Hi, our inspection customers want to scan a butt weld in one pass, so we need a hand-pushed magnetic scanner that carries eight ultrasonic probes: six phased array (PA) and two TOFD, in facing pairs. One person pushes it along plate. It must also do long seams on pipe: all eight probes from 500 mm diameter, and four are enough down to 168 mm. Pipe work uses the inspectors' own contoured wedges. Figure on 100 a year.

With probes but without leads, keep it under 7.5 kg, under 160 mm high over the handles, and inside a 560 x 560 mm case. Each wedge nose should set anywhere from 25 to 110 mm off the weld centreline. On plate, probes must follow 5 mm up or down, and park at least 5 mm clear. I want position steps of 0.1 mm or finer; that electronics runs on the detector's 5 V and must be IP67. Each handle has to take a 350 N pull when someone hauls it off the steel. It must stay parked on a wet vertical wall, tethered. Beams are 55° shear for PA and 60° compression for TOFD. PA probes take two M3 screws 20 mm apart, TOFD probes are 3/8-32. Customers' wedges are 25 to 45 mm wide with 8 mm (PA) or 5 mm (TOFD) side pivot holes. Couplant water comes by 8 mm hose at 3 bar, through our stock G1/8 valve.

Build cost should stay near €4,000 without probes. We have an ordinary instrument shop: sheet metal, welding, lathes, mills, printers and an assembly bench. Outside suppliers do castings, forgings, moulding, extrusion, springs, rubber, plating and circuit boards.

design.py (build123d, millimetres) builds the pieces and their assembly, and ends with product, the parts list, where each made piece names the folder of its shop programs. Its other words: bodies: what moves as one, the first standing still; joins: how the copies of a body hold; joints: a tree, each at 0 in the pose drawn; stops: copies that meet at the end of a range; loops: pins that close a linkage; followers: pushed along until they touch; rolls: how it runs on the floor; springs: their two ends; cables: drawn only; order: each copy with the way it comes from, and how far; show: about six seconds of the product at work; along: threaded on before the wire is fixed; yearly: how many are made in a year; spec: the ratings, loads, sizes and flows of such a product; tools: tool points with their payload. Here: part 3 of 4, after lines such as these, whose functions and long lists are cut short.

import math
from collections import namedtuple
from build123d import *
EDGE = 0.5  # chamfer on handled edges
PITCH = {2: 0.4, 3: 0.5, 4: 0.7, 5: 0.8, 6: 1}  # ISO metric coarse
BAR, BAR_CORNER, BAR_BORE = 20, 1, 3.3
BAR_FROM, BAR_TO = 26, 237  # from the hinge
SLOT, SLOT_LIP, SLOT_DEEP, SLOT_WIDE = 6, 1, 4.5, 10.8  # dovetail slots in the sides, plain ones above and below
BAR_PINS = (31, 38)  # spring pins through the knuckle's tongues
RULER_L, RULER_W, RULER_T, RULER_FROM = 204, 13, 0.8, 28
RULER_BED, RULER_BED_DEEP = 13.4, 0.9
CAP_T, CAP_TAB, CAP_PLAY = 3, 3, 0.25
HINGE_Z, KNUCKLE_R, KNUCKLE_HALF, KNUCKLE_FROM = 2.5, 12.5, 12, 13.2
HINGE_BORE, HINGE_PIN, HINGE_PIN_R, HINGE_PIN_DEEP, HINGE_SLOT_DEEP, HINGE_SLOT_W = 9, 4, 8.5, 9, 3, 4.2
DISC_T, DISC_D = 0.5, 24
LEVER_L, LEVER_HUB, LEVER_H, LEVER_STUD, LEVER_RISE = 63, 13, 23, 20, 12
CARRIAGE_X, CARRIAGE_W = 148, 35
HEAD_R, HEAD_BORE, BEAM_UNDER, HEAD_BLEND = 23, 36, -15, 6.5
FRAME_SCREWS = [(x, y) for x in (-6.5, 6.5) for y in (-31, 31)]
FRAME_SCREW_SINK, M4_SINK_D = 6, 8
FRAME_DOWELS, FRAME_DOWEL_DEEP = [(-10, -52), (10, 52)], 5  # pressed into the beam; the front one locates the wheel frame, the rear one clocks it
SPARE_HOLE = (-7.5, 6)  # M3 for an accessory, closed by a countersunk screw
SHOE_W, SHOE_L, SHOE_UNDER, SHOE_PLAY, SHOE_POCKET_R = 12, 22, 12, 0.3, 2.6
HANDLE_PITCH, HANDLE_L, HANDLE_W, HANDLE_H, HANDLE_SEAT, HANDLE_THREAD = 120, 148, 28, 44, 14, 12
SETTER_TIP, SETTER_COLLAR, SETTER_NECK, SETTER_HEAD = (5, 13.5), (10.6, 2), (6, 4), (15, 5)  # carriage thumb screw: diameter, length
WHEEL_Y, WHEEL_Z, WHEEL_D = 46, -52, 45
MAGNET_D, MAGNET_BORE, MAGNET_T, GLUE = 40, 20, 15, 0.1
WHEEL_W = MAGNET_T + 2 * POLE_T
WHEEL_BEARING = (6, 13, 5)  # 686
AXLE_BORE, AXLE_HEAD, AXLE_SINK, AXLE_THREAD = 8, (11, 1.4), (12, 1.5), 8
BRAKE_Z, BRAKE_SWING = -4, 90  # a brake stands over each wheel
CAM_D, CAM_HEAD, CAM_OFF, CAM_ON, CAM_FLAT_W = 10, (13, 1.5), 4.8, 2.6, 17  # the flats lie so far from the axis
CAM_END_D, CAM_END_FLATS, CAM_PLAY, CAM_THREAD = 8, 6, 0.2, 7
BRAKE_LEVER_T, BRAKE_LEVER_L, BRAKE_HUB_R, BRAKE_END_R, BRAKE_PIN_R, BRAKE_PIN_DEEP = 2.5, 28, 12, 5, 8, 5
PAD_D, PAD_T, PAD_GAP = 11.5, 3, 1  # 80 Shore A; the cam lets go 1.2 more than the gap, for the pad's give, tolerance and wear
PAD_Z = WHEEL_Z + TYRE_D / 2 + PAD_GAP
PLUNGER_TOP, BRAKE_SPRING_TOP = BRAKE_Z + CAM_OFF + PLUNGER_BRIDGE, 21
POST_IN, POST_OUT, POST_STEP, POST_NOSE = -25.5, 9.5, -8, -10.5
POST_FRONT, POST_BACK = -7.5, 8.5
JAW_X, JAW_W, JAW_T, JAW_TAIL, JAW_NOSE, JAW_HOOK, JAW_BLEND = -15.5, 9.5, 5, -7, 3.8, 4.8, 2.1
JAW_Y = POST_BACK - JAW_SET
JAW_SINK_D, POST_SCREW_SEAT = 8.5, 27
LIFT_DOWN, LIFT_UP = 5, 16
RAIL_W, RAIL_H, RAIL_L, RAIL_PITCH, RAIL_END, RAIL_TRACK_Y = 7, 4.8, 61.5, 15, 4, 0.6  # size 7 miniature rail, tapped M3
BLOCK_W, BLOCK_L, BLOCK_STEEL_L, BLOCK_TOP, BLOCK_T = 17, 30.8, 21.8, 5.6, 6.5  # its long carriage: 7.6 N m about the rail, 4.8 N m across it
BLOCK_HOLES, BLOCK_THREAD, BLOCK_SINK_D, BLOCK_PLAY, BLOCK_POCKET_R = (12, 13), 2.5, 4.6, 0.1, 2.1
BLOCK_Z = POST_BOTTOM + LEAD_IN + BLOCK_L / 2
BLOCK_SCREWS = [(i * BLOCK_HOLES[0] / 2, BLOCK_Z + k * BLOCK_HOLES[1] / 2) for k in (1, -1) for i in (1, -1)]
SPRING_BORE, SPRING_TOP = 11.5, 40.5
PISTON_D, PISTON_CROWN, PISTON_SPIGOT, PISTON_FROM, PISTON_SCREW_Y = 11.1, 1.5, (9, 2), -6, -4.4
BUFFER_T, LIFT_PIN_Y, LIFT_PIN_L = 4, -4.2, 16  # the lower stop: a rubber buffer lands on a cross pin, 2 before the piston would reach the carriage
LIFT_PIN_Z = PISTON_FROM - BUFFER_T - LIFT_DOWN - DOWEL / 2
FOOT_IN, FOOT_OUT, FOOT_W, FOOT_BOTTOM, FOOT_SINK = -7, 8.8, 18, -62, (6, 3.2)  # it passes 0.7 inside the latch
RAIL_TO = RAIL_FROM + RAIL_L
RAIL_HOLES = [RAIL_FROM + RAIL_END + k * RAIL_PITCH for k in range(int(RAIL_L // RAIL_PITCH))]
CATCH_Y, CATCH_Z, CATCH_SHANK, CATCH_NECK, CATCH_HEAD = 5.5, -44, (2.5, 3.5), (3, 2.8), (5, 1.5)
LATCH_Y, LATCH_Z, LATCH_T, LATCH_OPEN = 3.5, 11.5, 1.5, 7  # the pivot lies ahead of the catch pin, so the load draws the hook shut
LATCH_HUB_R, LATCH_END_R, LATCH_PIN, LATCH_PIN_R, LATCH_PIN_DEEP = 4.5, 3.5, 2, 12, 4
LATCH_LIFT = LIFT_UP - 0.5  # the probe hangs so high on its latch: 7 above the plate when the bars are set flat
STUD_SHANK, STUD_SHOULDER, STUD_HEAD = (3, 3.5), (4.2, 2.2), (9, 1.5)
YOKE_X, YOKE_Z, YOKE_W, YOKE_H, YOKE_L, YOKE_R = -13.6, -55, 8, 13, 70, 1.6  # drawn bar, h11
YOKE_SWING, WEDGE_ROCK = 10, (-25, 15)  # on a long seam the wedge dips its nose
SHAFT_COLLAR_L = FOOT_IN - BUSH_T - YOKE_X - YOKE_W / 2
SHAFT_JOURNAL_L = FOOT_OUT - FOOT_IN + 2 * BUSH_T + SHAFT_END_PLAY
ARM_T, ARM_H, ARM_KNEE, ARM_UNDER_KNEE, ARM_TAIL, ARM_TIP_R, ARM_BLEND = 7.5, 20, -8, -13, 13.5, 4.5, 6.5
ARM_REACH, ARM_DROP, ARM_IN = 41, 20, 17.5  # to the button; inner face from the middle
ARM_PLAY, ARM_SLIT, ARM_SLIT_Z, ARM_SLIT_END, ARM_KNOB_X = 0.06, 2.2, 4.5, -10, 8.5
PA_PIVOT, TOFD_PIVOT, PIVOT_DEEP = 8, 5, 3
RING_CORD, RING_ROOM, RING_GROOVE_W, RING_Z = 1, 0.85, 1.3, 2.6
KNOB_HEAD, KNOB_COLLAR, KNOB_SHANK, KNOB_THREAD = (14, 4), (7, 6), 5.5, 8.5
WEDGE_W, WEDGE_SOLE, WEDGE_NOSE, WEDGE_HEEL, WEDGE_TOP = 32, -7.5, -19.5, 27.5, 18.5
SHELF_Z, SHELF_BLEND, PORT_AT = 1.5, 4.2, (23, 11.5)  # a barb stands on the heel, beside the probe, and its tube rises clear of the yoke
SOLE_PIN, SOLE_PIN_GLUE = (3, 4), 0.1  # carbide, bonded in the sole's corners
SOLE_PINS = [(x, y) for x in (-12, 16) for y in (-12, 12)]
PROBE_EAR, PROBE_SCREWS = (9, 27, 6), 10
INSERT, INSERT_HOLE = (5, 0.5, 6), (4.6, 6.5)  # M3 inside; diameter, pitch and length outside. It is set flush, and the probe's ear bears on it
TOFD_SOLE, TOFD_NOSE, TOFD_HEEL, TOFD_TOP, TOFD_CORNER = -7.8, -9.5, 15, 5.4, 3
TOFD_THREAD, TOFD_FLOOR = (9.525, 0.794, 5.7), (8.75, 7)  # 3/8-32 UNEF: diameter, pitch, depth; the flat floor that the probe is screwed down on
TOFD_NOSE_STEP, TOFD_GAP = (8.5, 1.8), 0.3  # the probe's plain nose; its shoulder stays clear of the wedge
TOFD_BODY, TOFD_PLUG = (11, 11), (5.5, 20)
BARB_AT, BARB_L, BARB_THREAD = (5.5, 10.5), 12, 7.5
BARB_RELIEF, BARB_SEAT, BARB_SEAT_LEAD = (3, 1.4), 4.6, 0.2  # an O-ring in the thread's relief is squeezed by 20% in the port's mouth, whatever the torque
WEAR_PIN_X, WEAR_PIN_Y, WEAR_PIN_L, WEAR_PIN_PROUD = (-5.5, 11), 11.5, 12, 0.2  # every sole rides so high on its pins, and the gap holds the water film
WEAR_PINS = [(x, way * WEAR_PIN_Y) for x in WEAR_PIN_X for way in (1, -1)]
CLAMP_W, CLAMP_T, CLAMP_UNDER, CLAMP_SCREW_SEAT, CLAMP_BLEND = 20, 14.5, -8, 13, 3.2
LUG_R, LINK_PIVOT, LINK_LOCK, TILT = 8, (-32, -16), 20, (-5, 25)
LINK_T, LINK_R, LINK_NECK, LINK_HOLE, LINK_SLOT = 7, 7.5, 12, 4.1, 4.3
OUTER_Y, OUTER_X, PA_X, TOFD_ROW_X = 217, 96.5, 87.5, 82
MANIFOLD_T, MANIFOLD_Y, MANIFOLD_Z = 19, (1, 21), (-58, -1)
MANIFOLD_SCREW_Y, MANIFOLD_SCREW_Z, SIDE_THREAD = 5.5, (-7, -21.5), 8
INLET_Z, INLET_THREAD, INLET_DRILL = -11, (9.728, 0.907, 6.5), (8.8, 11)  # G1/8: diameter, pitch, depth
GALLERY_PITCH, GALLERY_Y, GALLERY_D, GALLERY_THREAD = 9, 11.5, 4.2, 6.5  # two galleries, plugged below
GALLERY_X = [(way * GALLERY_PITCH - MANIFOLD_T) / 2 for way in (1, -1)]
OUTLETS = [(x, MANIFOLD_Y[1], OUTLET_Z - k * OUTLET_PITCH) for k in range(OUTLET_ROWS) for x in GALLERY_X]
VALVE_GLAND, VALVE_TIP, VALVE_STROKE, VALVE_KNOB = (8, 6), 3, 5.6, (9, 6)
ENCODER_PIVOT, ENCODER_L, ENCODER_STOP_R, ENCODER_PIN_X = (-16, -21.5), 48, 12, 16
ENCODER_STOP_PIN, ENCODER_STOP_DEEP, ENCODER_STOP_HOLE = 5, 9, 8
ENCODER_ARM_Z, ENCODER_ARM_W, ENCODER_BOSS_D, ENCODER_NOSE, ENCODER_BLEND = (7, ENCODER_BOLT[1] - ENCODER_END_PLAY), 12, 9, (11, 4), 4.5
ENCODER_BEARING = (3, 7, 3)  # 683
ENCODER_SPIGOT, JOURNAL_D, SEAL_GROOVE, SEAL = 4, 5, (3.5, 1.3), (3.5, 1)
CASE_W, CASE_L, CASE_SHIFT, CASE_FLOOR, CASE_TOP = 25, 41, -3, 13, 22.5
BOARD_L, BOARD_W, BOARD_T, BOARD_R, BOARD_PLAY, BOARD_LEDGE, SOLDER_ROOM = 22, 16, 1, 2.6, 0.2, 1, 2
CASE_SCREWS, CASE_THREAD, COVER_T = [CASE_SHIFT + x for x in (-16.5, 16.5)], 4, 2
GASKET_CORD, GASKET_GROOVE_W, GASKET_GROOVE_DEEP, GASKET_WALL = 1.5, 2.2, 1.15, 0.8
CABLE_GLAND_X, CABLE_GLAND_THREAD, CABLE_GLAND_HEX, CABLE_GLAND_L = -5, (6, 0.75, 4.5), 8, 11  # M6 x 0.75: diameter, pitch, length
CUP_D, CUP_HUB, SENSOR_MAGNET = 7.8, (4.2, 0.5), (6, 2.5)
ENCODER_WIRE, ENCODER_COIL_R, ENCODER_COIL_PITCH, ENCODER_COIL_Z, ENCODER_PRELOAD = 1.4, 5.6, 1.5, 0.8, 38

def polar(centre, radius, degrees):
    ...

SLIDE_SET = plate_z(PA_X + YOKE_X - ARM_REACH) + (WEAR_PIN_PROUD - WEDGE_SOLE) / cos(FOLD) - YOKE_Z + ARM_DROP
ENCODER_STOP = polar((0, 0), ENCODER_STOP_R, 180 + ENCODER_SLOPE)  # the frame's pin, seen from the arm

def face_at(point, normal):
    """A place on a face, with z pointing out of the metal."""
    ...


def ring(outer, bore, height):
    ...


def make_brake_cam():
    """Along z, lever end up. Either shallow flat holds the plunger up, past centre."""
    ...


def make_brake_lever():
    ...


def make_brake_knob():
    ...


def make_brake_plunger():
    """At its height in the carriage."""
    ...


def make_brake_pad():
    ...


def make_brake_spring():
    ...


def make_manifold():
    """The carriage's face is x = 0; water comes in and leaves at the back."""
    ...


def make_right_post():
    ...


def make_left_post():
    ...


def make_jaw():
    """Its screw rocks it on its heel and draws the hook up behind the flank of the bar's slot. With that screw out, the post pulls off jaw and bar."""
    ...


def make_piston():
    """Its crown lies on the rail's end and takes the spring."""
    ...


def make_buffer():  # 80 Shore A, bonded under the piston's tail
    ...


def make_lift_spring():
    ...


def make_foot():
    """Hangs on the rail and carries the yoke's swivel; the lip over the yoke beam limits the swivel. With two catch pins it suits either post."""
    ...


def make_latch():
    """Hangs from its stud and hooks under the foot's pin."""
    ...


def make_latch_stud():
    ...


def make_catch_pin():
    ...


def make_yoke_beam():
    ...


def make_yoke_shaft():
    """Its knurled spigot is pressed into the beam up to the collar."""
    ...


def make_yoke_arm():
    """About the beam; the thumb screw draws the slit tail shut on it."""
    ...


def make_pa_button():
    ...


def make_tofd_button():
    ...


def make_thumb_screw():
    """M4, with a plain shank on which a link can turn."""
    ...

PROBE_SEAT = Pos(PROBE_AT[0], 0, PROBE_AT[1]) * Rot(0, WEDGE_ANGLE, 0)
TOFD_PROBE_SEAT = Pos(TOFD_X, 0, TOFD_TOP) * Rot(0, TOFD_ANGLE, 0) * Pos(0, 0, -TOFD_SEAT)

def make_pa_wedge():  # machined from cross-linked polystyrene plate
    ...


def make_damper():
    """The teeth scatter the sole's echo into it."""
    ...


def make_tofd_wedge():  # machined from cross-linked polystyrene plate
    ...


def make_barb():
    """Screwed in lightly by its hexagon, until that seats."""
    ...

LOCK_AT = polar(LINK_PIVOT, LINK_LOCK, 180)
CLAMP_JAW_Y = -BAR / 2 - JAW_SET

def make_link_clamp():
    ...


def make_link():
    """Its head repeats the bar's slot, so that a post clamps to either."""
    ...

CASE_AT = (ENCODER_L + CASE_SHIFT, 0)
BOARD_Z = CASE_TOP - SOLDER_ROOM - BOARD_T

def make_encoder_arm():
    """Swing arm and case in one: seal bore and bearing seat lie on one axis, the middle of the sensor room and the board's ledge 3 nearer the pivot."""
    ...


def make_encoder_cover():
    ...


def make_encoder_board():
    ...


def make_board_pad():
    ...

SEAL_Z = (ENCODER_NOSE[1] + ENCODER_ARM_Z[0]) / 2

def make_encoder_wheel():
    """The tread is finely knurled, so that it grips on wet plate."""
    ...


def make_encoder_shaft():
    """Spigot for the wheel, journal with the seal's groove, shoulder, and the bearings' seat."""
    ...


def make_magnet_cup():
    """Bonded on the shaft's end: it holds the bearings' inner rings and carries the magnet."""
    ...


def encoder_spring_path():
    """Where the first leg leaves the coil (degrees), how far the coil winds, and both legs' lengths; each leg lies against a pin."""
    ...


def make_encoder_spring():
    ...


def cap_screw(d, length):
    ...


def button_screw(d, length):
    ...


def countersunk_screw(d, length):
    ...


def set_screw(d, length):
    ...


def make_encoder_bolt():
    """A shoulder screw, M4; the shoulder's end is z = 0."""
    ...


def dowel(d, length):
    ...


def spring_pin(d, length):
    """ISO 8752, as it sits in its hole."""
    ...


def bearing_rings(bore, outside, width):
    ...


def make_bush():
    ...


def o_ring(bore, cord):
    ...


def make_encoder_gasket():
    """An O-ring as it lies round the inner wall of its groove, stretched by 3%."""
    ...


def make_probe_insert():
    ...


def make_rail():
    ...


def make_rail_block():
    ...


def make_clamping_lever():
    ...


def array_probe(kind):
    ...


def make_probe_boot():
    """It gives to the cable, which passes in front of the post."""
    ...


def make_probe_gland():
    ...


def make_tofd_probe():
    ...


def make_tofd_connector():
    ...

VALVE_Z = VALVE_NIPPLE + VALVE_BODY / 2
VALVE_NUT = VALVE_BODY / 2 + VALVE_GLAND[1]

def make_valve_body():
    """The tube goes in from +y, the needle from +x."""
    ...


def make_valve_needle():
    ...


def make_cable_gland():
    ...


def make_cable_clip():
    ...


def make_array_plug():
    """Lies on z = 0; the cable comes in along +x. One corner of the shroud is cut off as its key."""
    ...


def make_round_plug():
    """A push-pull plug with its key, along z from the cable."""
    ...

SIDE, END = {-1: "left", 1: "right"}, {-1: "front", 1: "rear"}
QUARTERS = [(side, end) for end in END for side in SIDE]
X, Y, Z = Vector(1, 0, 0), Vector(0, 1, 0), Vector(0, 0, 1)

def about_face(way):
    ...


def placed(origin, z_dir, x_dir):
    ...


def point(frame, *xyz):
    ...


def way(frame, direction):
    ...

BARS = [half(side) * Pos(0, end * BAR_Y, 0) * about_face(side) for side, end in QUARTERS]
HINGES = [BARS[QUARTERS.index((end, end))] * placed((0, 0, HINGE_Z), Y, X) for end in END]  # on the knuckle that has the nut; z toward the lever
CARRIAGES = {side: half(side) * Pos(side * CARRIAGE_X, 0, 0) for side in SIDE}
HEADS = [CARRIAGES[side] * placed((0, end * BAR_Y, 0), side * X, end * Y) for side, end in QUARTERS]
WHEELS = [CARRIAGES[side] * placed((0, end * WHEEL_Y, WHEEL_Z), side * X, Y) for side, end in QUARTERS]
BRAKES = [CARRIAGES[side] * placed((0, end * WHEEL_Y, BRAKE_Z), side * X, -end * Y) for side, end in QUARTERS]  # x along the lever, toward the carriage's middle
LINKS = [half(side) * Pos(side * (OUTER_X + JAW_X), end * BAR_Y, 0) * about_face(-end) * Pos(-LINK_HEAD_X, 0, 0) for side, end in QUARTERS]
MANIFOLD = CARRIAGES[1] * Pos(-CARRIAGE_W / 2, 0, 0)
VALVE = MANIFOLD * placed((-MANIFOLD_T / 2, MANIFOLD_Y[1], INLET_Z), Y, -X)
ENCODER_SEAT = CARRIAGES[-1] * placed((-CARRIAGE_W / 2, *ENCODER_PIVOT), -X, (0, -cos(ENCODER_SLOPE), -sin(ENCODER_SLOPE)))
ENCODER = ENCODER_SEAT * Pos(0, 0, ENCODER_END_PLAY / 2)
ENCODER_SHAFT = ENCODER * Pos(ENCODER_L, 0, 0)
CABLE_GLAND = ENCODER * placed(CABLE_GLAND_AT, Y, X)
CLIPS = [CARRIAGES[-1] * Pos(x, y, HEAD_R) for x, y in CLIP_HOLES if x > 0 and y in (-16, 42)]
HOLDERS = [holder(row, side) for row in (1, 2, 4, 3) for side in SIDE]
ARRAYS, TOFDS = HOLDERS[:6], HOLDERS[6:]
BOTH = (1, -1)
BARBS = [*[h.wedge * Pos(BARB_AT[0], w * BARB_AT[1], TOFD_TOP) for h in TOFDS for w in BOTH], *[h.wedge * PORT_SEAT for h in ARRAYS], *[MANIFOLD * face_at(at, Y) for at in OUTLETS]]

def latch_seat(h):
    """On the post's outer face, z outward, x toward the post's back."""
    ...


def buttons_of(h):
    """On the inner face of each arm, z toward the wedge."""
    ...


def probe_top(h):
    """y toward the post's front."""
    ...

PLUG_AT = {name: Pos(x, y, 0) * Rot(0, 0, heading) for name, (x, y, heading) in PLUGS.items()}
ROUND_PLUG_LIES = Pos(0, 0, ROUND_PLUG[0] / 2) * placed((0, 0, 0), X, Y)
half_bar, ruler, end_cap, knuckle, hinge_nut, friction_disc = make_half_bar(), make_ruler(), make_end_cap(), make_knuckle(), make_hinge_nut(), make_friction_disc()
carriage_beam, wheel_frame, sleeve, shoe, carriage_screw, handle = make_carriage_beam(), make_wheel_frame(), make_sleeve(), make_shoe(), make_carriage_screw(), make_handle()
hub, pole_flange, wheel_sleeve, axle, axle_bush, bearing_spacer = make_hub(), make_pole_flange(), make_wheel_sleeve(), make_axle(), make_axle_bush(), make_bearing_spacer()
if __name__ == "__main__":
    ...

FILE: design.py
    brake_cam, brake_lever, brake_knob = make_brake_cam(), make_brake_lever(), make_brake_knob()
    brake_plunger, brake_pad, brake_spring = make_brake_plunger(), make_brake_pad(), make_brake_spring()
    right_post, left_post, jaw, piston, buffer, lift_spring, foot = make_right_post(), make_left_post(), make_jaw(), make_piston(), make_buffer(), make_lift_spring(), make_foot()
    latch, latch_stud, catch_pin = make_latch(), make_latch_stud(), make_catch_pin()
    yoke_beam, yoke_shaft, yoke_arm, thumb_screw = make_yoke_beam(), make_yoke_shaft(), make_yoke_arm(), make_thumb_screw()
    pa_button, tofd_button, pa_wedge, damper, tofd_wedge, barb = make_pa_button(), make_tofd_button(), make_pa_wedge(), make_damper(), make_tofd_wedge(), make_barb()
    link_clamp, link, clamping_lever, rail, rail_block, bush = make_link_clamp(), make_link(), make_clamping_lever(), make_rail(), make_rail_block(), make_bush()
    pa_probe, blue_probe, probe_boot, probe_gland = array_probe("PA"), array_probe("blue"), make_probe_boot(), make_probe_gland()
    tofd_probe, tofd_connector = make_tofd_probe(), make_tofd_connector()
    cable_clip, array_plug, round_plug = make_cable_clip(), make_array_plug(), make_round_plug()
    wheel_inner, wheel_outer = bearing_rings(*WHEEL_BEARING)
    encoder_inner, encoder_outer = bearing_rings(*ENCODER_BEARING)
    magnet = ring(MAGNET_D, MAGNET_BORE, MAGNET_T)
    probe_insert, sole_pin, barb_seal = make_probe_insert(), dowel(*SOLE_PIN), o_ring(BARB_RELIEF[0], RING_CORD)
    pa_ring, tofd_ring = (o_ring(hole - 2 * RING_CORD, RING_CORD) for hole in (PA_PIVOT, TOFD_PIVOT))
    m6_washer, m3_washer, wave_washer = ring(12, 6.4, 1.6), ring(9, 3.2, 0.8), ring(9, 4.3, 0.5)
    m2x6, m3x8, m3x12, m4x16, m4x25, m4x30, m4x40 = (cap_screw(*size) for size in ((2, 6), (3, 8), (3, 12), (4, 16), (4, 25), (4, 30), (4, 40)))
    button_m3x6, button_m6x25 = button_screw(3, 6), button_screw(6, 25)
    flat_m2x5, flat_m3x6, flat_m4x12 = (countersunk_screw(*size) for size in ((2, 5), (3, 6), (4, 12)))
    wear_pin, gallery_plug, dowel3x10 = set_screw(3, WEAR_PIN_L), set_screw(5, 5), dowel(3, 10)
    pin2x6, pin3x8, pin3x10, pin3x16, pin3x18, pin4x12, pin5x20 = (spring_pin(*size) for size in ((2, 6), (3, 8), (3, 10), (3, LIFT_PIN_L), (3, 18), (4, 12), (5, 20)))
    flip = Rot(180, 0, 0)
    lever_face = CARRIAGE_W / 2 + CAM_PLAY + BRAKE_LEVER_T
    axle_seat, shaft_end = CARRIAGE_W / 2 - AXLE_SINK[1], YOKE_W / 2 + SHAFT_COLLAR_L + SHAFT_JOURNAL_L
    bearing_seats = (WHEEL_W / 2 - WHEEL_BEARING[2], -WHEEL_W / 2)

    assembly = Compound(children=[
        *[c * carriage_beam for c in CARRIAGES.values()],  # Carriage beam
        *[c * wheel_frame for c in CARRIAGES.values()],  # Wheel frame
        *[c * Pos(x, y, HEAD_R - FRAME_SCREW_SINK) * m4x40 for c in CARRIAGES.values() for x, y in FRAME_SCREWS],  # Frame screw
        *[c * Pos(x, y, BEAM_UNDER - FRAME_DOWEL_DEEP) * dowel3x10 for c in CARRIAGES.values() for x, y in FRAME_DOWELS],  # Frame dowel
        *[c * Pos(*SPARE_HOLE, HEAD_R) * flat_m3x6 for c in CARRIAGES.values()],  # Blanking screw
        *[c * Pos(0, 0, HEAD_R) * handle for c in CARRIAGES.values()],  # Handle
        *[c * Pos(0, e * HANDLE_PITCH / 2, HEAD_R + HANDLE_SEAT) * m6_washer for c in CARRIAGES.values() for e in END],  # Handle washer
        *[c * Pos(0, e * HANDLE_PITCH / 2, HEAD_R + HANDLE_SEAT + 1.6) * button_m6x25 for c in CARRIAGES.values() for e in END],  # Handle screw
        *[head * sleeve for head in HEADS],  # Sleeve
        *[head * shoe for head in HEADS],  # Shoe
        *[head * placed((BAR / 2 - SLOT_DEEP, 0, 0), X, Y) * carriage_screw for head in HEADS],  # Carriage screw
        *[w * hub for w in WHEELS],  # Hub
        *[w * Pos(0, 0, -MAGNET_T / 2) * magnet for w in WHEELS],  # Ring magnet
        *[w * wheel_sleeve for w in WHEELS],  # Wheel sleeve
        *[w * turn * Pos(0, 0, MAGNET_T / 2) * pole_flange for w in WHEELS for turn in (Location(), flip)],  # Pole flange
        *[w * Pos(0, 0, z) * wheel_outer for w in WHEELS for z in bearing_seats],  # Wheel bearing outer
        *[w * Pos(0, 0, z) * wheel_inner for w in WHEELS for z in bearing_seats],  # Wheel bearing inner
        *[w * Pos(0, 0, -bearing_seats[0]) * bearing_spacer for w in WHEELS],  # Bearing spacer

        *[w * Pos(0, 0, axle_seat) * flip * axle for w in WHEELS],  # Axle
        *[w * Pos(0, 0, -axle_seat) * axle_bush for w in WHEELS],  # Axle bush
        *[w * flip * Pos(0, 0, axle_seat + AXLE_HEAD[1]) * button_m3x6 for w in WHEELS],  # Axle screw
        *[b * brake_cam for b in BRAKES],  # Brake cam
        *[CARRIAGES[s] * placed((s * (lever_face - BRAKE_LEVER_T / 2) + e * BRAKE_LEVER_T / 2, e * WHEEL_Y, BRAKE_Z), -e * X, -e * Y) * brake_lever for s, e in QUARTERS],  # Brake lever
        *[b * Pos(BRAKE_LEVER_L, 0, lever_face) * brake_knob for b in BRAKES],  # Brake knob
        *[b * Pos(0, 0, lever_face) * m3_washer for b in BRAKES],  # Brake washer
        *[b * Pos(0, 0, lever_face + 0.8) * button_m3x6 for b in BRAKES],  # Brake screw
        *[CARRIAGES[s] * face_at((s * (CARRIAGE_W / 2 - BRAKE_PIN_DEEP), e * WHEEL_Y, BRAKE_Z - BRAKE_PIN_R), s * X) * pin3x8 for s, e in QUARTERS],  # Brake stop pin
        *[CARRIAGES[s] * Pos(0, e * WHEEL_Y, 0) * brake_plunger for s, e in QUARTERS],  # Brake plunger
        *[CARRIAGES[s] * Pos(0, e * WHEEL_Y, PAD_Z) * brake_pad for s, e in QUARTERS],  # Brake pad
        *[CARRIAGES[s] * Pos(0, e * WHEEL_Y, PLUNGER_TOP) * brake_spring for s, e in QUARTERS],  # Brake spring
        *[b * half_bar for b in BARS],  # Half bar
        *[b * Pos(RULER_FROM + RULER_L / 2, 0, BAR / 2 - RULER_BED_DEEP) * about_face(-s * e) * ruler for b, (s, e) in zip(BARS, QUARTERS)],  # Ruler
        *[b * placed((BAR_TO, 0, 0), X, Y) * end_cap for b in BARS],  # End cap
        *[b * placed((BAR_TO + CAP_T, 0, 0), X, Y) * flat_m4x12 for b in BARS],  # Cap screw
        *[b * knuckle for b in BARS],  # Knuckle
        *[b * Pos(x, 0, 0.5 - BAR / 2) * pin3x18 for b in BARS for x in BAR_PINS],  # Tongue pin
        *[h * Pos(0, 0, -KNUCKLE_HALF) * hinge_nut for h in HINGES],  # Hinge nut
        *[h * Pos(0, 0, -DISC_T / 2) * friction_disc for h in HINGES],  # Friction disc
        *[b * face_at((HINGE_PIN_R, -DISC_T / 2 - HINGE_PIN_DEEP, HINGE_Z), Y) * pin4x12 for b in BARS],  # Hinge stop pin
        *[h * Pos(0, 0, KNUCKLE_HALF) * m6_washer for h in HINGES],  # Hinge washer
        *[h * Pos(0, 0, KNUCKLE_HALF + 1.6) * Rot(0, 0, -LEVER_RISE) * clamping_lever for h in HINGES],  # Clamping lever
        *[k * link_clamp for k in LINKS],  # Link clamp
        *[k * link for k in LINKS],  # Link
        *[k * Pos(0, CLAMP_JAW_Y, CLAMP_SCREW_SEAT) * m4x16 for k in LINKS],  # Clamp screw
        *[h.post * right_post for h in HOLDERS if h.hand > 0],  # Right post
        *[h.post * left_post for h in HOLDERS if h.hand < 0],  # Left post
        *[h.post * Pos(h.hand * JAW_X, JAW_Y, 0) * jaw for h in HOLDERS],  # Jaw
        *[k * Pos(0, CLAMP_JAW_Y, 0) * jaw for k in LINKS],  # Jaw
        *[h.post * Pos(h.hand * JAW_X, JAW_Y, POST_SCREW_SEAT) * m4x30 for h in HOLDERS],  # Post screw
        *[h.post * rail_block for h in HOLDERS],  # Ball carriage
        *[h.post * face_at((x, POST_BACK, z), Y) * flat_m2x5 for h in HOLDERS for x, z in BLOCK_SCREWS],  # Ball carriage screw
        *[h.post * Pos(0, 0, SLIDE_SET) * rail for h in HOLDERS],  # Rail
        *[h.post * Pos(0, 0, SLIDE_SET) * piston for h in HOLDERS],  # Piston
        *[h.post * face_at((0, PISTON_SCREW_Y, RAIL_HOLES[-1] + SLIDE_SET), -Y) * flat_m3x6 for h in HOLDERS],  # Piston screw
        *[h.post * Pos(0, 0, PISTON_FROM - BUFFER_T + SLIDE_SET) * buffer for h in HOLDERS],  # Buffer
        *[h.post * placed((h.hand * (POST_NOSE + 1), LIFT_PIN_Y, LIFT_PIN_Z), h.hand * X, Z) * pin3x16 for h in HOLDERS],  # Lift stop pin
        *[h.slide * Pos(0, 0, RAIL_TO + PISTON_CROWN) * lift_spring for h in HOLDERS],  # Lift spring
        *[h.slide * foot for h in HOLDERS],  # Foot
        *[h.slide * face_at((0, FOOT_SINK[1] - FOOT_W / 2, RAIL_HOLES[0]), -Y) * m3x8 for h in HOLDERS],  # Foot screw
        *[h.slide * face_at((FOOT_OUT, w * CATCH_Y, CATCH_Z), X) * catch_pin for h in HOLDERS for w in BOTH],  # Catch pin
        *[h.slide * face_at((x, 0, YOKE_Z), w * X) * bush for h in HOLDERS for x, w in ((FOOT_OUT, 1), (FOOT_IN, -1))],  # Yoke bush
        *[h.post * placed((h.hand * (POST_OUT + LATCH_T / 2) - LATCH_T / 2, LATCH_Y, LATCH_Z), X, Y) * Rot(0, 0, LATCH_OPEN) * latch for h in HOLDERS],  # Latch
        *[latch_seat(h) * Pos(0, 0, LATCH_T) * wave_washer for h in HOLDERS],  # Wave washer
        *[latch_seat(h) * latch_stud for h in HOLDERS],  # Latch stud
        *[Pos(way(h.post, LATCH_PIN_R * Z)) * latch_seat(h) * Pos(0, 0, -LATCH_PIN_DEEP) * pin2x6 for h in HOLDERS],  # Latch stop pin
        *[h.yoke * yoke_beam for h in HOLDERS],  # Yoke beam
        *[h.yoke * face_at((YOKE_W / 2, 0, 0), X) * yoke_shaft for h in HOLDERS],  # Yoke shaft
        *[h.yoke * face_at((shaft_end, 0, 0), X) * m3_washer for h in HOLDERS],  # Yoke washer
        *[h.yoke * face_at((shaft_end + 0.8, 0, 0), X) * button_m3x6 for h in HOLDERS],  # Yoke screw
        *[h.yoke * Pos(0, w * (ARM_IN + ARM_T / 2), 0) * yoke_arm for h in HOLDERS for w in BOTH],  # Yoke arm
        *[h.yoke * Pos(ARM_KNOB_X, w * (ARM_IN + ARM_T / 2), ARM_H / 2) * thumb_screw for h in HOLDERS for w in BOTH],  # Thumb screw
        *[k * face_at((-LINK_T, *at), -X) * thumb_screw for k in LINKS for at in (LINK_PIVOT, LOCK_AT)],  # Thumb screw
        *[b * pa_button for h in ARRAYS for b in buttons_of(h)],  # PA button
        *[b * tofd_button for h in TOFDS for b in buttons_of(h)],  # TOFD button
        *[b * Pos(0, 0, RING_Z) * pa_ring for h in ARRAYS for b in buttons_of(h)],  # PA friction ring
        *[b * Pos(0, 0, RING_Z) * tofd_ring for h in TOFDS for b in buttons_of(h)],  # TOFD friction ring
        *[h.wedge * pa_wedge for h in ARRAYS],  # PA wedge
        *[h.wedge * damper for h in ARRAYS],  # Damper
        *[h.wedge * Pos(x, y, WEDGE_SOLE - WEAR_PIN_PROUD) * sole_pin for h in ARRAYS for x, y in SOLE_PINS],  # Sole pin
        *[h.wedge * PROBE_SEAT * Pos(0, w * PROBE_SCREWS, 0) * probe_insert for h in ARRAYS for w in BOTH],  # Probe insert
        *[h.wedge * PROBE_SEAT * pa_probe for h in ARRAYS if h.kind == "PA"],  # PA probe
        *[probe_top(h) * probe_boot for h in ARRAYS if h.kind == "PA"],  # Probe boot
        *[h.wedge * PROBE_SEAT * blue_probe for h in ARRAYS if h.kind == "blue"],  # Blue probe
        *[probe_top(h) * probe_gland for h in ARRAYS if h.kind == "blue"],  # Probe gland
        *[h.wedge * PROBE_SEAT * Pos(0, w * PROBE_SCREWS, PROBE_EAR[2]) * m3x12 for h in ARRAYS for w in BOTH],  # Probe screw
        *[h.wedge * tofd_wedge for h in TOFDS],  # TOFD wedge
        *[h.wedge * TOFD_PROBE_SEAT * tofd_probe for h in TOFDS],  # TOFD probe
        *[h.wedge * TOFD_PROBE_SEAT * Pos(0, 0, TOFD_BODY[1]) * tofd_connector for h in TOFDS],  # TOFD connector
        *[b * barb for b in BARBS],  # Barb
        *[b * Pos(0, 0, -BARB_RELIEF[1] / 2) * barb_seal for b in BARBS],  # Barb seal
        *[h.wedge * Pos(x, y, TOFD_SOLE - WEAR_PIN_PROUD + WEAR_PIN_L) * wear_pin for h in TOFDS for x, y in WEAR_PINS],  # Wear pin
        MANIFOLD * make_manifold(),  # Manifold-1
        *[MANIFOLD * face_at((-MANIFOLD_T, MANIFOLD_SCREW_Y, z), -X) * m4x25 for z in MANIFOLD_SCREW_Z],  # Manifold screw
        VALVE * make_valve_body(),  # Valve body-1
        VALVE * placed((0, 0, VALVE_Z), X, Y) * make_valve_needle(),  # Valve needle-1
        *[MANIFOLD * face_at((x, GALLERY_Y, MANIFOLD_Z[0]), -Z) * gallery_plug for x in GALLERY_X],  # Gallery plug
        ENCODER * make_encoder_arm(),  # Encoder arm-1
        ENCODER_SEAT * make_encoder_bolt(),  # Encoder bolt-1
        ENCODER * make_encoder_spring(),  # Encoder spring-1
        ENCODER_SEAT * Pos(*ENCODER_STOP, -ENCODER_STOP_DEEP) * pin5x20,  # Encoder stop pin-1
        ENCODER * Pos(ENCODER_PIN_X, 0, ENCODER_ARM_Z[1] - 10) * pin3x10,  # Encoder spring pin-1
        ENCODER_SHAFT * make_encoder_wheel(),  # Encoder wheel-1
        ENCODER_SHAFT * make_encoder_shaft(),  # Encoder shaft-1
        ENCODER_SHAFT * Pos(0, 0, SEAL_Z) * o_ring(*SEAL),  # Encoder seal-1
        *[ENCODER_SHAFT * Pos(0, 0, ENCODER_ARM_Z[0] + k * ENCODER_BEARING[2]) * encoder_outer for k in range(2)],  # Encoder bearing outer
        *[ENCODER_SHAFT * Pos(0, 0, ENCODER_ARM_Z[0] + k * ENCODER_BEARING[2]) * encoder_inner for k in range(2)],  # Encoder bearing inner
        ENCODER_SHAFT * Pos(0, 0, CASE_FLOOR) * make_magnet_cup(),  # Magnet cup-1
        ENCODER_SHAFT * Pos(0, 0, CASE_FLOOR + CUP_HUB[1] + 1) * dowel(*SENSOR_MAGNET),  # Sensor magnet-1
        ENCODER * Pos(*CASE_AT, BOARD_Z + BOARD_T) * flip * make_encoder_board(),  # Encoder board-1
        ENCODER * Pos(*CASE_AT, BOARD_Z + BOARD_T) * make_board_pad(),  # Board pad-1
        ENCODER * Pos(*CASE_AT, CASE_TOP - GASKET_GROOVE_DEEP / 2) * make_encoder_gasket(),  # Encoder gasket-1
        ENCODER_SHAFT * Pos(0, 0, CASE_TOP) * make_encoder_cover(),  # Encoder cover-1
        *[ENCODER_SHAFT * Pos(x, 0, CASE_TOP + COVER_T) * m2x6 for x in CASE_SCREWS],  # Cover screw
        CABLE_GLAND * make_cable_gland(),  # Cable gland-1
        *[c * cable_clip for c in CLIPS],  # Cable clip
        *[c * Pos(0, 0, 1) * button_m3x6 for c in CLIPS],  # Clip screw
        *[PLUG_AT[h.name] * array_plug for h in ARRAYS],  # Array plug
        *[PLUG_AT[h.name] * ROUND_PLUG_LIES * round_plug for h in TOFDS],  # Coaxial plug
        PLUG_AT["encoder"] * ROUND_PLUG_LIES * round_plug,  # Encoder plug-1
    ])


# ---------------------------------------------------------------- product

ALUMINIUM, STAINLESS, STRIP = "aluminium 6061-T6", "stainless steel 303", "stainless steel 304"
SPRING_STEEL = "stainless spring steel 301"
CHAMPAGNE, STEEL = "#c4beac anodised aluminium", "stainless steel"
GUIDE = "profile rail and carriage miniature 7, long, tapped rail 61.5 long, stainless, 1.37 kN"


def made(name, material, finish, **more):
    return {name: {"folder": name.lower().replace(" ", "_"), "material": material, "finish": finish, **more}}


def bought(what, *names, finish=STEEL, **more):
    return {name: {"bought": what, "finish": finish, **more} for name in names}


def thread(male, d, start, end, pitch=None):
    return {"male": male, "d": d, "pitch": pitch or PITCH[d], "from": list(start), "to": list(end)}


pieces = {
    **made("Half bar", "aluminium 6063-T6", "#e2e5ec anodised aluminium"),
    **made("Ruler", STRIP, "#e8e9ec stainless steel"),
    **made("End cap", "PA12", "#1c1d26 plastic"),
    **made("Knuckle", ALUMINIUM, CHAMPAGNE),
    **made("Hinge nut", STAINLESS, STEEL),
    **made("Friction disc", "phosphor bronze", "bronze"),
    **made("Carriage beam", ALUMINIUM, CHAMPAGNE),
    **made("Wheel frame", ALUMINIUM, CHAMPAGNE),
    **made("Sleeve", ALUMINIUM, "#c4beac hard anodised aluminium"),
    **made("Carriage screw", STAINLESS, STEEL, threads=[thread(True, 5, (0, 0, 0), (0, 0, SETTER_TIP[1] - 2 * PITCH[5]))]),
    **made("Hub", ALUMINIUM, "aluminium"),
    **made("Pole flange", "free-cutting steel 11SMnPb30", "nickel"),
    **made("Wheel sleeve", ALUMINIUM, "#14151a anodised aluminium"),
    **made("Axle", STAINLESS, STEEL),
    **made("Axle bush", STAINLESS, STEEL),
    **made("Bearing spacer", STAINLESS, STEEL),
    **made("Brake cam", STAINLESS, STEEL),
    **made("Brake lever", STRIP, STEEL),
    **made("Brake knob", STAINLESS, STEEL),
    **made("Brake plunger", "brass C360", "brass"),
    **made("Brake pad", "rubber NBR", "black rubber"),
    **made("Brake spring", SPRING_STEEL, STEEL),
    **made("Link clamp", ALUMINIUM, CHAMPAGNE, threads=[thread(False, 4, (0, *at), (CLAMP_W / 2, *at)) for at in (LINK_PIVOT, LOCK_AT)]),
    **made("Link", ALUMINIUM, CHAMPAGNE),
    **made("Right post", ALUMINIUM, CHAMPAGNE),
    **made("Left post", ALUMINIUM, CHAMPAGNE),
    **made("Jaw", "stainless steel 420", STEEL),  # quenched and tempered to 34 HRC
    **made("Piston", ALUMINIUM, "anodised aluminium"),
    **made("Buffer", "rubber NBR", "black rubber"),
    **made("Lift spring", SPRING_STEEL, STEEL),
    **made("Foot", ALUMINIUM, "#d5d8de anodised aluminium"),
    **made("Latch", STRIP, STEEL),
    **made("Latch stud", STAINLESS, STEEL),
    **made("Catch pin", STAINLESS, STEEL),
    **made("Yoke shaft", STAINLESS, STEEL),
    **made("Yoke beam", "aluminium 6063-T6", CHAMPAGNE),
    **made("Yoke arm", "aluminium 7075-T6", CHAMPAGNE, threads=[thread(False, 4, (ARM_KNOB_X, 0, ARM_SLIT_Z - ARM_SLIT / 2), (ARM_KNOB_X, 0, -ARM_H / 2))]),
    **made("Thumb screw", STAINLESS, STEEL, threads=[thread(True, 4, (0, 0, -KNOB_SHANK), (0, 0, -KNOB_SHANK - KNOB_THREAD))]),
    **made("PA button", STAINLESS, STEEL),
    **made("TOFD button", STAINLESS, STEEL),
    **made("PA wedge", "PS", "clear", threads=[thread(False, 4, (*PORT_AT, SHELF_Z - BARB_RELIEF[1]), (*PORT_AT, WEDGE_SOLE))]),
    **made("Damper", "ABS", "#33353c plastic"),
    **made("TOFD wedge", "PS", "#8c8e90 plastic", threads=[thread(False, 4, (BARB_AT[0], w * BARB_AT[1], TOFD_TOP - BARB_RELIEF[1]), (BARB_AT[0], w * BARB_AT[1], TOFD_SOLE)) for w in BOTH]),
    **made("Barb", "brass C360", "brass", threads=[thread(True, 4, (0, 0, -BARB_RELIEF[1]), (0, 0, -BARB_THREAD))]),
    **made("Manifold", ALUMINIUM, CHAMPAGNE),
    **made("Encoder arm", ALUMINIUM, CHAMPAGNE),
    **made("Encoder spring", SPRING_STEEL, STEEL),
    **made("Encoder wheel", STAINLESS, STEEL),
    **made("Magnet cup", "brass C360", "brass"),
    **made("Encoder board", "FR4", "green"),
    **made("Encoder cover", STRIP, STEEL),
    **made("Encoder shaft", STAINLESS, STEEL),
    **made("Board pad", "foam", "black foam"),
    **made("Shoe", STAINLESS, STEEL, threads=[thread(False, 5, (HEAD_BORE / 2, 0, 0), (SHOE_UNDER, 0, 0))]),
    # Screws and washers are stainless A2. Those of wheels, brake levers, rails, yoke shafts and the encoder's pivot take medium thread locker,
    # the gallery plugs thread sealant. Neither touches a wedge: they would craze it.
    **bought("ISO4762 M2x6", "Cover screw"),
    **bought("ISO4762 M3x8", "Foot screw"),
    **bought("ISO4762 M3x12", "Probe screw"),
    **bought("ISO4762 M4x16", "Clamp screw"),
    **bought("ISO4762 M4x25", "Manifold screw"),
    **bought("ISO4762 M4x30", "Post screw"),  # threaded to the head, for the jaw in either window
    **bought("ISO4762 M4x40", "Frame screw"),
    **bought("ISO7380 M3x6", "Axle screw", "Brake screw", "Yoke screw", "Clip screw"),
    **bought("ISO7380 M6x25", "Handle screw"),
    **bought("ISO10642 M2x5", "Ball carriage screw"),
    **bought("ISO10642 M3x6", "Piston screw", "Blanking screw"),
    **bought("ISO10642 M4x12", "Cap screw"),
    **bought("ISO4026 M5x5", "Gallery plug"),
    **bought("carbide-tipped set screw M3 x 12, with nylon patch, stainless", "Wear pin", material=STRIP, grams=0.65, threads=[thread(True, 3, (0, 0, 0), (0, 0, -WEAR_PIN_L))]),
    **bought("carbide pin 3 x 4, ground and chamfered", "Sole pin", finish="#55575c steel", material="tungsten carbide", grams=0.4),
    **bought("self-tapping threaded insert M3, 5 x 0.5 outside, 6 long, brass", "Probe insert", finish="brass", material="brass", grams=0.55,
             threads=[thread(False, 3, (0, 0, 0), (0, 0, -INSERT[2])), thread(True, INSERT[0], (0, 0, 0), (0, 0, -INSERT[2]), -INSERT[1])]),
    **bought("ISO7089 M6", "Handle washer", "Hinge washer"),
    **bought("large washer ISO7093 M3, 9 x 0.8, stainless", "Brake washer", "Yoke washer", material=STRIP),
    **bought("DIN137 M4", "Wave washer"),
    **bought("ISO2338 3x10", "Frame dowel"),
    **bought("spring pin ISO 8752 2 x 6, stainless", "Latch stop pin", material=SPRING_STEEL),
    **bought("spring pin ISO 8752 3 x 8, stainless", "Brake stop pin", material=SPRING_STEEL),
    **bought("spring pin ISO 8752 3 x 10, stainless", "Encoder spring pin", material=SPRING_STEEL),
    **bought("spring pin ISO 8752 3 x 16, stainless", "Lift stop pin", material=SPRING_STEEL),
    **bought("spring pin ISO 8752 3 x 18, stainless", "Tongue pin", material=SPRING_STEEL),
    **bought("spring pin ISO 8752 4 x 12, stainless", "Hinge stop pin", material=SPRING_STEEL),
    **bought("spring pin ISO 8752 5 x 20, stainless", "Encoder stop pin", material=SPRING_STEEL),
    **bought("BEARING 686", "Wheel bearing outer", "Wheel bearing inner"),  # stainless and sealed
    **bought("BEARING 683", "Encoder bearing outer", "Encoder bearing inner"),
    **bought("ORING 3.5x1", "Encoder seal", finish="black rubber", material="rubber NBR"),
    **bought("ORING 6x1", "PA friction ring", finish="black rubber", material="rubber NBR"),
    **bought("ORING 3x1", "TOFD friction ring", "Barb seal", finish="black rubber", material="rubber NBR"),
    **bought("O-ring 24 x 1.5, 70 Shore A, laid in an oblong groove", "Encoder gasket", finish="black rubber", material="rubber NBR"),
    **bought("disc magnet 6 x 2.5, magnetised across, neodymium N35", "Sensor magnet", finish="nickel", material="neodymium magnet", grams=0.53),
    **bought("ring magnet 40 x 20 x 15, magnetised along, neodymium N42", "Ring magnet", finish="nickel", material="neodymium magnet", grams=106),
    **bought("shoulder screw 5 x 12, M4, stainless", "Encoder bolt", material=STAINLESS, grams=4.3, threads=[thread(True, 4, (0, 0, -2), (0, 0, -8))]),
    **bought("flanged plain bush 6 x 8 x 6, flange 12, plastic", "Yoke bush", finish="dark grey plastic", material="filled pa6 with solid lubricant", grams=0.28),
    **bought(GUIDE, "Rail", material="stainless steel 420", grams=13.5, threads=[thread(False, 3, (0, -RAIL_H / 2, z), (0, RAIL_H / 2, z)) for z in RAIL_HOLES]),
    **bought(GUIDE, "Ball carriage", material="stainless steel 420", grams=15, threads=[thread(False, 2, (x, BLOCK_TOP, z), (x, BLOCK_TOP - BLOCK_THREAD, z)) for x, z in BLOCK_SCREWS]),
    **bought("bridge handle, hole pitch 120, for M6", "Handle", finish="#26272e plastic", material="PA6-GF30", grams=62),
    **bought("slim flat ratchet lever, 63 long, hub 13, M6 x 20 stud, zinc", "Clamping lever", finish="black paint", material="zinc", grams=42, threads=[thread(True, 6, (0, 0, 0), (0, 0, -LEVER_STUD))]),
    **bought("phased array probe 5 MHz, 32 elements, with its lead", "PA probe", finish="#85878b stainless steel", material=STRIP, grams=38),
    **bought("phased array probe 5 MHz, 32 elements, with its lead", "Probe boot", finish="black rubber", material="rubber CR", grams=2),
    **bought("phased array probe 2.5 MHz, 16 elements, with its lead", "Blue probe", finish="#2f6fd0 paint", material=ALUMINIUM, grams=26),
    **bought("phased array probe 2.5 MHz, 16 elements, with its lead", "Probe gland", finish="nickel", material="brass", grams=5),
    **bought("TOFD probe 5 MHz, 6 mm, 3/8-32, with its lead", "TOFD probe", material=STAINLESS, grams=8, threads=[thread(True, TOFD_THREAD[0], (0, 0, 0), (0, 0, TOFD_NOSE_STEP[1] - TOFD_FLOOR[1]), TOFD_THREAD[1])]),
    **bought("TOFD probe 5 MHz, 6 mm, 3/8-32, with its lead", "TOFD connector", finish="brass", material="brass", grams=3),
    **bought("push-in needle valve G1/8, 8 mm tube, 10 bar", "Valve body", finish="#b4b9bc plastic", material="PBT-GF30", grams=14,
             threads=[thread(True, INLET_THREAD[0], (0, 0, 0), (0, 0, 1 - INLET_THREAD[2]), INLET_THREAD[1]), thread(False, 4, (VALVE_NUT, 0, VALVE_Z), (VALVE_TIP - VALVE_STROKE, 0, VALVE_Z))]),
    **bought("push-in needle valve G1/8, 8 mm tube, 10 bar", "Valve needle", finish="nickel", material="brass", grams=6, threads=[thread(True, 4, (0, 0, VALVE_TIP), (0, 0, VALVE_NUT + VALVE_STROKE))]),
    **bought("micro cable gland M6 x 0.75, cable 2 to 3.2 mm, brass, with O-ring, IP68", "Cable gland", finish="nickel", material="brass", grams=3.5,
             threads=[thread(True, CABLE_GLAND_THREAD[0], (0, 0, 0), (0, 0, -CABLE_GLAND_THREAD[2]), CABLE_GLAND_THREAD[1])]),
    **bought("nylon P-clip 2.8 mm, M3", "Cable clip", finish="white plastic", material="PA6", grams=0.2),
    **bought("phased array plug, keyed, 160 pins", "Array plug", finish="#3a3c42 paint", material=ALUMINIUM, grams=40),
    **bought("push-pull coaxial plug, 50 ohm", "Coaxial plug", finish="chrome", material="brass", grams=8),
    **bought("push-pull plug, 5 pins, keyed, 5 V 25 mA", "Encoder plug", finish="chrome", material="brass", grams=10),
}


def copies(name, index, each=1):
    """The names of the copies that belong to the unit of that index, counted from 0."""
    return [f"{name}-{index * each + k + 1}" for k in range(each)]


def put(names, frame=None, direction=Z, travel=40):
    names = [names] if isinstance(names, str) else names
    return {"put": names, "from": way(frame, direction), "travel": travel} if frame else {"put": names}


def joint(name, kind, on, moves, frame, at, axis, **more):
    joints.append({"name": name, "type": kind, "on": on, "moves": moves, "at": point(frame, *at), "axis": way(frame, axis), **more})


def stop(name, at, a, b):
    stops.append({"joint": name, "at": at, "between": [a, b]})


def group(name, *steps):
    order.append({"group": name, "steps": list(steps)})
    return "@" + name


bodies = {"left carriage": [], "right carriage": []}
joins, joints, stops, followers, springs, order = [], [], [], [], [], []
ORIGIN = (0, 0, 0)
QUARTER_NAMES = [f"{END[end]} {SIDE[side]}" for side, end in QUARTERS]


def add_wheel(i):
    w, name, carriage = WHEELS[i], QUARTER_NAMES[i] + " wheel", SIDE[QUARTERS[i][0]] + " carriage"
    hub, magnet, tyre, spacer, axle, bush, screw = (f"{n}-{i + 1}" for n in ("Hub", "Ring magnet", "Wheel sleeve", "Bearing spacer", "Axle", "Axle bush", "Axle screw"))
    poles, outer, inner = (copies(n, i, 2) for n in ("Pole flange", "Wheel bearing outer", "Wheel bearing inner"))
    bodies[name] = [hub, magnet, tyre, *poles, *outer]
    bodies[carriage] += [spacer, axle, bush, screw, *inner]
    joins.extend([[magnet, hub, "glue"], [tyre, magnet, "glue"], *[[p, hub, "glue"] for p in poles], *[[b, hub, "press"] for b in outer]])
    joint(name, "hinge", carriage, name, w, ORIGIN, QUARTERS[i][0] * Z)
    wheel = group(name, put(hub), put(poles[1], w), put(magnet, w), put(tyre, w), put(poles[0], w), put([outer[1], inner[1]], w, -Z), put(spacer, w), put([outer[0], inner[0]], w))
    return [put(wheel, CARRIAGES[QUARTERS[i][0]], -Z, 60), put(axle, w, Z, 45), put(bush, w, -Z), put(screw, w, -Z)]


def add_brake(i):
    """Its steps before the beam is laid on the wheel frame, and those after."""
    (side, end), b = QUARTERS[i], BRAKES[i]
    c, y, name, brake = CARRIAGES[side], end * WHEEL_Y, SIDE[side] + " carriage", QUARTER_NAMES[i] + " brake"
    cam, lever, knob, washer, screw, pin, plunger, pad, spring = (f"{n}-{i + 1}" for n in (
        "Brake cam", "Brake lever", "Brake knob", "Brake washer", "Brake screw", "Brake stop pin", "Brake plunger", "Brake pad", "Brake spring"))
    pusher, beam = brake + " plunger", f"Carriage beam-{i % 2 + 1}"
    bodies[name] += [pin, spring]
    bodies[brake], bodies[pusher] = [cam, lever, knob, washer, screw], [plunger, pad]
    joins.extend([[pin, beam, "press"], [knob, lever, "press"], [pad, plunger, "glue"]])
    joint(brake, "hinge", name, brake, c, (0, y, BRAKE_Z), -end * X, range=[0, BRAKE_SWING], holds_by=[plunger, cam])
    stop(brake, 0, lever, pin), stop(brake, BRAKE_SWING, lever, pin)
    joint(pusher, "slide", name, pusher, c, (0, y, PLUNGER_TOP), Z, range=[-PAD_GAP, round(CAM_D / 2 - CAM_OFF, 2)])
    stop(pusher, -PAD_GAP, pad, f"Wheel sleeve-{i + 1}")
    followers.append({"joint": pusher, "between": [plunger, cam], "toward": -1})
    springs.append({"copy": spring, "from": [pusher, point(c, 0, y, PLUNGER_TOP)], "to": [name, point(c, 0, y, BRAKE_SPRING_TOP)]})
    pressed = {copy: way(c, EDGE * Z) for copy in (plunger, pad)}
    pusher, lever = group(pusher, put(plunger), put(pad, c, -Z)), group(brake, put(lever), put(knob, b))
    return [put(pusher, c), put(spring, c)], [{**put(cam, b, -Z, 50), "aside": pressed}, put(pin, b), put(lever, b), put(washer, b), put(screw, b)]


def add_carriage(i, side):
    c, b, name = CARRIAGES[side], BRAKES[i], SIDE[side] + " carriage"
    beam, frame, handle, blank = (f"{n}-{i + 1}" for n in ("Carriage beam", "Wheel frame", "Handle", "Blanking screw"))
    frame_screws, dowels, handle_washers, handle_screws = copies("Frame screw", i, 4), copies("Frame dowel", i, 2), copies("Handle washer", i, 2), copies("Handle screw", i, 2)
    bodies[name] += [beam, frame, blank, handle, *frame_screws, *dowels, *handle_washers, *handle_screws]
    joins.extend([d, beam, "press"] for d in dowels)
    (front_under, front_over), (rear_under, rear_over) = add_brake(i), add_brake(i + 2)
    wheels = add_wheel(i) + add_wheel(i + 2)
    sleeves = [put(group(QUARTER_NAMES[k] + " sleeve", put(f"Sleeve-{k + 1}"), put(f"Shoe-{k + 1}", HEADS[k], X)), b, Z, 50) for k in (i, i + 2)]
    beam = group(SIDE[side] + " beam", put(beam), put(dowels, c, -Z))
    return [put(frame), *front_under, *rear_under, put(beam, c, Z, 50), put(frame_screws, c, Z, 50), *front_over, *rear_over, *wheels, *sleeves, put(blank, c), put(handle, c), put(handle_washers, c), put(handle_screws, c, Z, 60)]


VALVE_SHUT = -round(360 * VALVE_STROKE / PITCH[4])


def add_barbs(first, count):
    """Their copies, and the steps that screw them in; each has its O-ring rolled on over the thread before."""
    names, steps = [], []
    for k in range(first, first + count):
        barb, seal = f"Barb-{k + 1}", f"Barb seal-{k + 1}"
        names += [barb, seal]
        steps.append(put(group(f"barb {k + 1}", put(barb), put(seal, BARBS[k], -Z)), BARBS[k], Z, 20))
    return names, steps


def add_manifold():
    screws, plugs, valve = copies("Manifold screw", 0, 2), copies("Gallery plug", 0, 2), ["Valve body-1", "Valve needle-1"]
    barbs, fit_barbs = add_barbs(len(BARBS) - len(OUTLETS), len(OUTLETS))
    bodies["right carriage"] += ["Manifold-1", *screws, *plugs, valve[0], *barbs]
    bodies["valve needle"] = valve[1:]
    joint("water valve", "screw", "right carriage", "valve needle", VALVE, (VALVE_NUT, 0, VALVE_Z), X, pitch=PITCH[4], range=[VALVE_SHUT, 0])
    stop("water valve", VALVE_SHUT, *valve)
    # The valve is screwed in first, while the face round it is bare.
    manifold = group("manifold", put("Manifold-1"), put(valve, VALVE), put(plugs, MANIFOLD, -Z), *fit_barbs)
    return [put(manifold, MANIFOLD, -X), put(screws, MANIFOLD, -X)]

def add_encoder():
    # The arm follows the work, and reaches its ends only on a pipe or a step
    e, arm, wheel, swing = ENCODER, "Encoder arm-1", "Encoder wheel-1", round(math.degrees((ENCODER_STOP_HOLE - ENCODER_STOP_PIN) / 2 / ENCODER_STOP_R), 1)
    outer, inner, screws, clips, clip_screws = (copies(n, 0, 2) for n in ("Encoder bearing outer", "Encoder bearing inner", "Cover screw", "Cable clip", "Clip screw"))
    bodies["encoder arm"] = [arm, "Encoder spring pin-1", "Encoder board-1", "Board pad-1", "Encoder gasket-1", "Encoder cover-1", "Cable gland-1", *outer, *screws]
    bodies["encoder wheel"] = [wheel, "Encoder shaft-1", "Encoder seal-1", "Magnet cup-1", "Sensor magnet-1", *inner]
    joins.extend([["Encoder stop pin-1", "Wheel frame-1", "press"], ["Encoder spring pin-1", arm, "press"], ["Board pad-1", "Encoder cover-1", "glue"],
                  ["Encoder shaft-1", wheel, "press"], ["Magnet cup-1", "Encoder shaft-1", "glue"], ["Sensor magnet-1", "Magnet cup-1", "glue"], *[[b, arm, "glue"] for b in outer]])
    joint("encoder arm", "hinge", "left carriage", "encoder arm", e, ORIGIN, Z, range=[-swing, swing], lifted=True)
    stop("encoder arm", -swing, arm, "Encoder stop pin-1"), stop("encoder arm", swing, arm, "Encoder stop pin-1")
    joint("encoder wheel", "hinge", "encoder arm", "encoder wheel", ENCODER_SHAFT, ORIGIN, -Z)
    first, wound, leg_in, leg_out = encoder_spring_path()
    tips = [(*polar(polar((0, 0), ENCODER_COIL_R, a), leg, a + turn), z) for a, leg, turn, z in (
        (first, leg_in, -90, ENCODER_COIL_Z), (first + wound, leg_out, 90, ENCODER_COIL_Z + ENCODER_COIL_PITCH * wound / 360))]
    springs.append({"copy": "Encoder spring-1", "from": ["left carriage", point(e, *tips[0])], "to": ["encoder arm", point(e, *tips[1])]})
    shaft = group("encoder wheel", put(wheel), put("Encoder shaft-1", e), put("Encoder seal-1", e))
    encoder = group("encoder", put(arm), put("Encoder spring pin-1", e), put([outer[0], inner[0]], e), put([outer[1], inner[1]], e), put(shaft, e, -Z), put("Magnet cup-1", e),
                    put("Sensor magnet-1", e), put("Cable gland-1", CABLE_GLAND), put("Encoder board-1", e), put("Board pad-1", e), put("Encoder gasket-1", e),
                    put("Encoder cover-1", e), put(screws, e), put("Encoder spring-1", e, -Z))
    return [put("Encoder stop pin-1", e), put(encoder, e), put("Encoder bolt-1", e), put(clips, CARRIAGES[-1], X), put(clip_screws, CARRIAGES[-1], Z, 12)]


def add_wedge(i, h):
    name, wedge = "wedge " + h.name, h.wedge
    if h.kind == "TOFD":
        k = i - len(ARRAYS)
        body, probe, pins = f"TOFD wedge-{k + 1}", [f"TOFD probe-{k + 1}", f"TOFD connector-{k + 1}"], copies("Wear pin", k, len(WEAR_PINS))
        barbs, fit_barbs = add_barbs(2 * k, 2)
        bodies[name] = [body, *probe, *barbs, *pins]
        return group(name, put(body), put(pins, wedge), *fit_barbs, put(probe, wedge * TOFD_PROBE_SEAT)), copies("TOFD button", k, 2), copies("TOFD friction ring", k, 2)
    body, damper, screws, inserts, pins = f"PA wedge-{i + 1}", f"Damper-{i + 1}", copies("Probe screw", i, 2), copies("Probe insert", i, 2), copies("Sole pin", i, len(SOLE_PINS))
    probe = [f"PA probe-{i + 1}", f"Probe boot-{i + 1}"] if h.kind == "PA" else [f"Blue probe-{i - 3}", f"Probe gland-{i - 3}"]
    barb, fit_barb = add_barbs(2 * len(TOFDS) + i, 1)
    bodies[name] = [body, damper, *probe, *screws, *inserts, *pins, *barb]
    joins.extend([piece, body, "glue"] for piece in (damper, *pins))
    seat = wedge * PROBE_SEAT
    steps = put(body), put(damper, wedge), put(pins, wedge, -Z), put(inserts, seat), *fit_barb, put(probe, seat), put(screws, seat)
    return group(name, *steps), copies("PA button", i, 2), copies("PA friction ring", i, 2)


LATCHED = round(LATCH_LIFT - SLIDE_SET + 0.3, 2)  # the lift at which the latch swings under its pin
POSTS = {h.name: f"{'Right' if h.hand > 0 else 'Left'} post-{sum(g.hand == h.hand for g in HOLDERS[:i + 1])}" for i, h in enumerate(HOLDERS)}


def add_holder(i, h):
    # Lift, yoke swivel and wedge rock follow the work, and reach their ends only on a pipe or a step
    post, s = POSTS[h.name], h.slide
    jaw, jaw_screw, block, rail, piston, piston_screw, buffer, lift_pin, spring, foot, foot_screw = (f"{n}-{i + 1}" for n in (
        "Jaw", "Post screw", "Ball carriage", "Rail", "Piston", "Piston screw", "Buffer", "Lift stop pin", "Lift spring", "Foot", "Foot screw"))
    latch, washer, stud, latch_pin, beam, shaft, shaft_washer, shaft_screw = (f"{n}-{i + 1}" for n in (
        "Latch", "Wave washer", "Latch stud", "Latch stop pin", "Yoke beam", "Yoke shaft", "Yoke washer", "Yoke screw"))
    catches, bushes, arms, knobs = (copies(n, i, 2) for n in ("Catch pin", "Yoke bush", "Yoke arm", "Thumb screw"))
    block_screws = copies("Ball carriage screw", i, len(BLOCK_SCREWS))
    wedge, buttons, rings = add_wedge(i, h)
    slide, yoke, lift, hook, swivel = (f"{part} {h.name}" for part in ("slide", "yoke", "lift", "latch", "yoke swivel"))
    bodies.setdefault(h.carrier, []).extend([post, jaw, jaw_screw, block, *block_screws, lift_pin, spring, washer, stud, latch_pin])
    bodies[slide], bodies[hook] = [rail, piston, piston_screw, buffer, foot, foot_screw, *catches, *bushes], [latch]
    bodies[yoke] = [beam, shaft, shaft_washer, shaft_screw, *arms, *knobs, *buttons, *rings]
    joins.extend([*[[p, post, "press"] for p in (stud, latch_pin, lift_pin)], [buffer, piston, "glue"], *[[p, foot, "press"] for p in (*catches, *bushes)],
                  [shaft, beam, "press"], *[[a, beam, "clamp"] for a in arms], *[[b, a, "press"] for b, a in zip(buttons, arms)]])
    down, up = round(-LIFT_DOWN - SLIDE_SET, 2), round(LIFT_UP - SLIDE_SET, 2)
    joint(lift, "slide", h.carrier, slide, s, (0, 0, BLOCK_Z), Z, range=[down, up], lifted=True)
    stop(lift, down, buffer, lift_pin), stop(lift, up, foot, post)
    springs.append({"copy": spring, "from": [slide, point(s, 0, 0, RAIL_TO + PISTON_CROWN)], "to": [h.carrier, point(h.post, 0, 0, SPRING_TOP)]})
    joint(hook, "hinge", h.carrier, hook, h.post, (h.hand * POST_OUT, LATCH_Y, LATCH_Z), -X, range=[0, LATCH_OPEN], holds_by=[washer, latch], after={lift: LATCHED})
    stop(hook, 0, latch, latch_pin), stop(hook, LATCH_OPEN, latch, latch_pin)
    joint(swivel, "hinge", slide, yoke, h.yoke, ORIGIN, X, range=[-YOKE_SWING, YOKE_SWING], holds_by="load", lifted=True)
    stop(swivel, -YOKE_SWING, beam, foot), stop(swivel, YOKE_SWING, beam, foot)
    joint("wedge rock " + h.name, "hinge", yoke, "wedge " + h.name, h.wedge, ORIGIN, Y, range=list(WEDGE_ROCK), holds_by=[rings[0], bodies["wedge " + h.name][0]], lifted=True)
    arms = [group(f"arm {k + 1} {h.name}", put(arms[k]), put(buttons[k], s, -w * Y), put(rings[k], s, -w * Y)) for k, w in enumerate(BOTH)]
    yoke = group(yoke, put(beam), put(shaft, s, X), put(arms[0], s, Y), put(wedge, s, -Y, 60), put(arms[1], s, -Y), put(knobs, s))
    guide = group("guide " + h.name, put([rail, block]), put(piston, h.post, -Y), put(piston_screw, h.post, -Y), put(buffer, h.post, -Y))
    foot = group("foot " + h.name, put(foot), put(bushes[0], s, X), put(bushes[1], s, -X), put(catches, s, X))
    return group("holder " + h.name, put(post), put(jaw, h.post, Y), put(jaw_screw, s, Z, 50), put(latch_pin, s, X), put(latch, s, X), put(washer, s, X), put(stud, s, X),
                 put(spring, s, -Z, 70), put(guide, s, -Z, 50), put(block_screws, h.post, Y), put(lift_pin, s, -X), put(foot, s, -Z), put(foot_screw, s, -Y),
                 put(yoke, s, -X, 60), put(shaft_washer, s, X), put(shaft_screw, s, X))


JAW_TO_KNUCKLE = BAR_FROM + JAW_W / 2
CARRIAGE_FACE = CARRIAGE_X - CARRIAGE_W / 2
POST_TO_CARRIAGE = CARRIAGE_FACE - POST_OUT - STUD_SHOULDER[1] - STUD_HEAD[1]
CLOSE = 9  # for the narrowest track all holders are set in so far
TRACK = (round(PA_X - CLOSE - POST_TO_CARRIAGE, 2), BAR_TO - CAP_TAB - SETTER_TIP[0] / 2 - CARRIAGE_X)
ASIDE = 28  # the facing holder makes so much room
TRACKS = ["left track", "left track rear", "right track", "right track rear"]
CLAMPED = dict.fromkeys([*TRACKS, "fold", "front swivel", "rear swivel"], 0)  # the frame's settings; one is undone at a time
CLOSED = {**CLAMPED, **{f"{name} {part}": -CLOSE for name in QUARTER_NAMES for part in ("post", "clamp")}}
SPREAD = {**CLAMPED, **dict.fromkeys(TRACKS, TRACK[1])}


def but(settings, name):
    return {other: value for other, value in settings.items() if not other.startswith(name)}
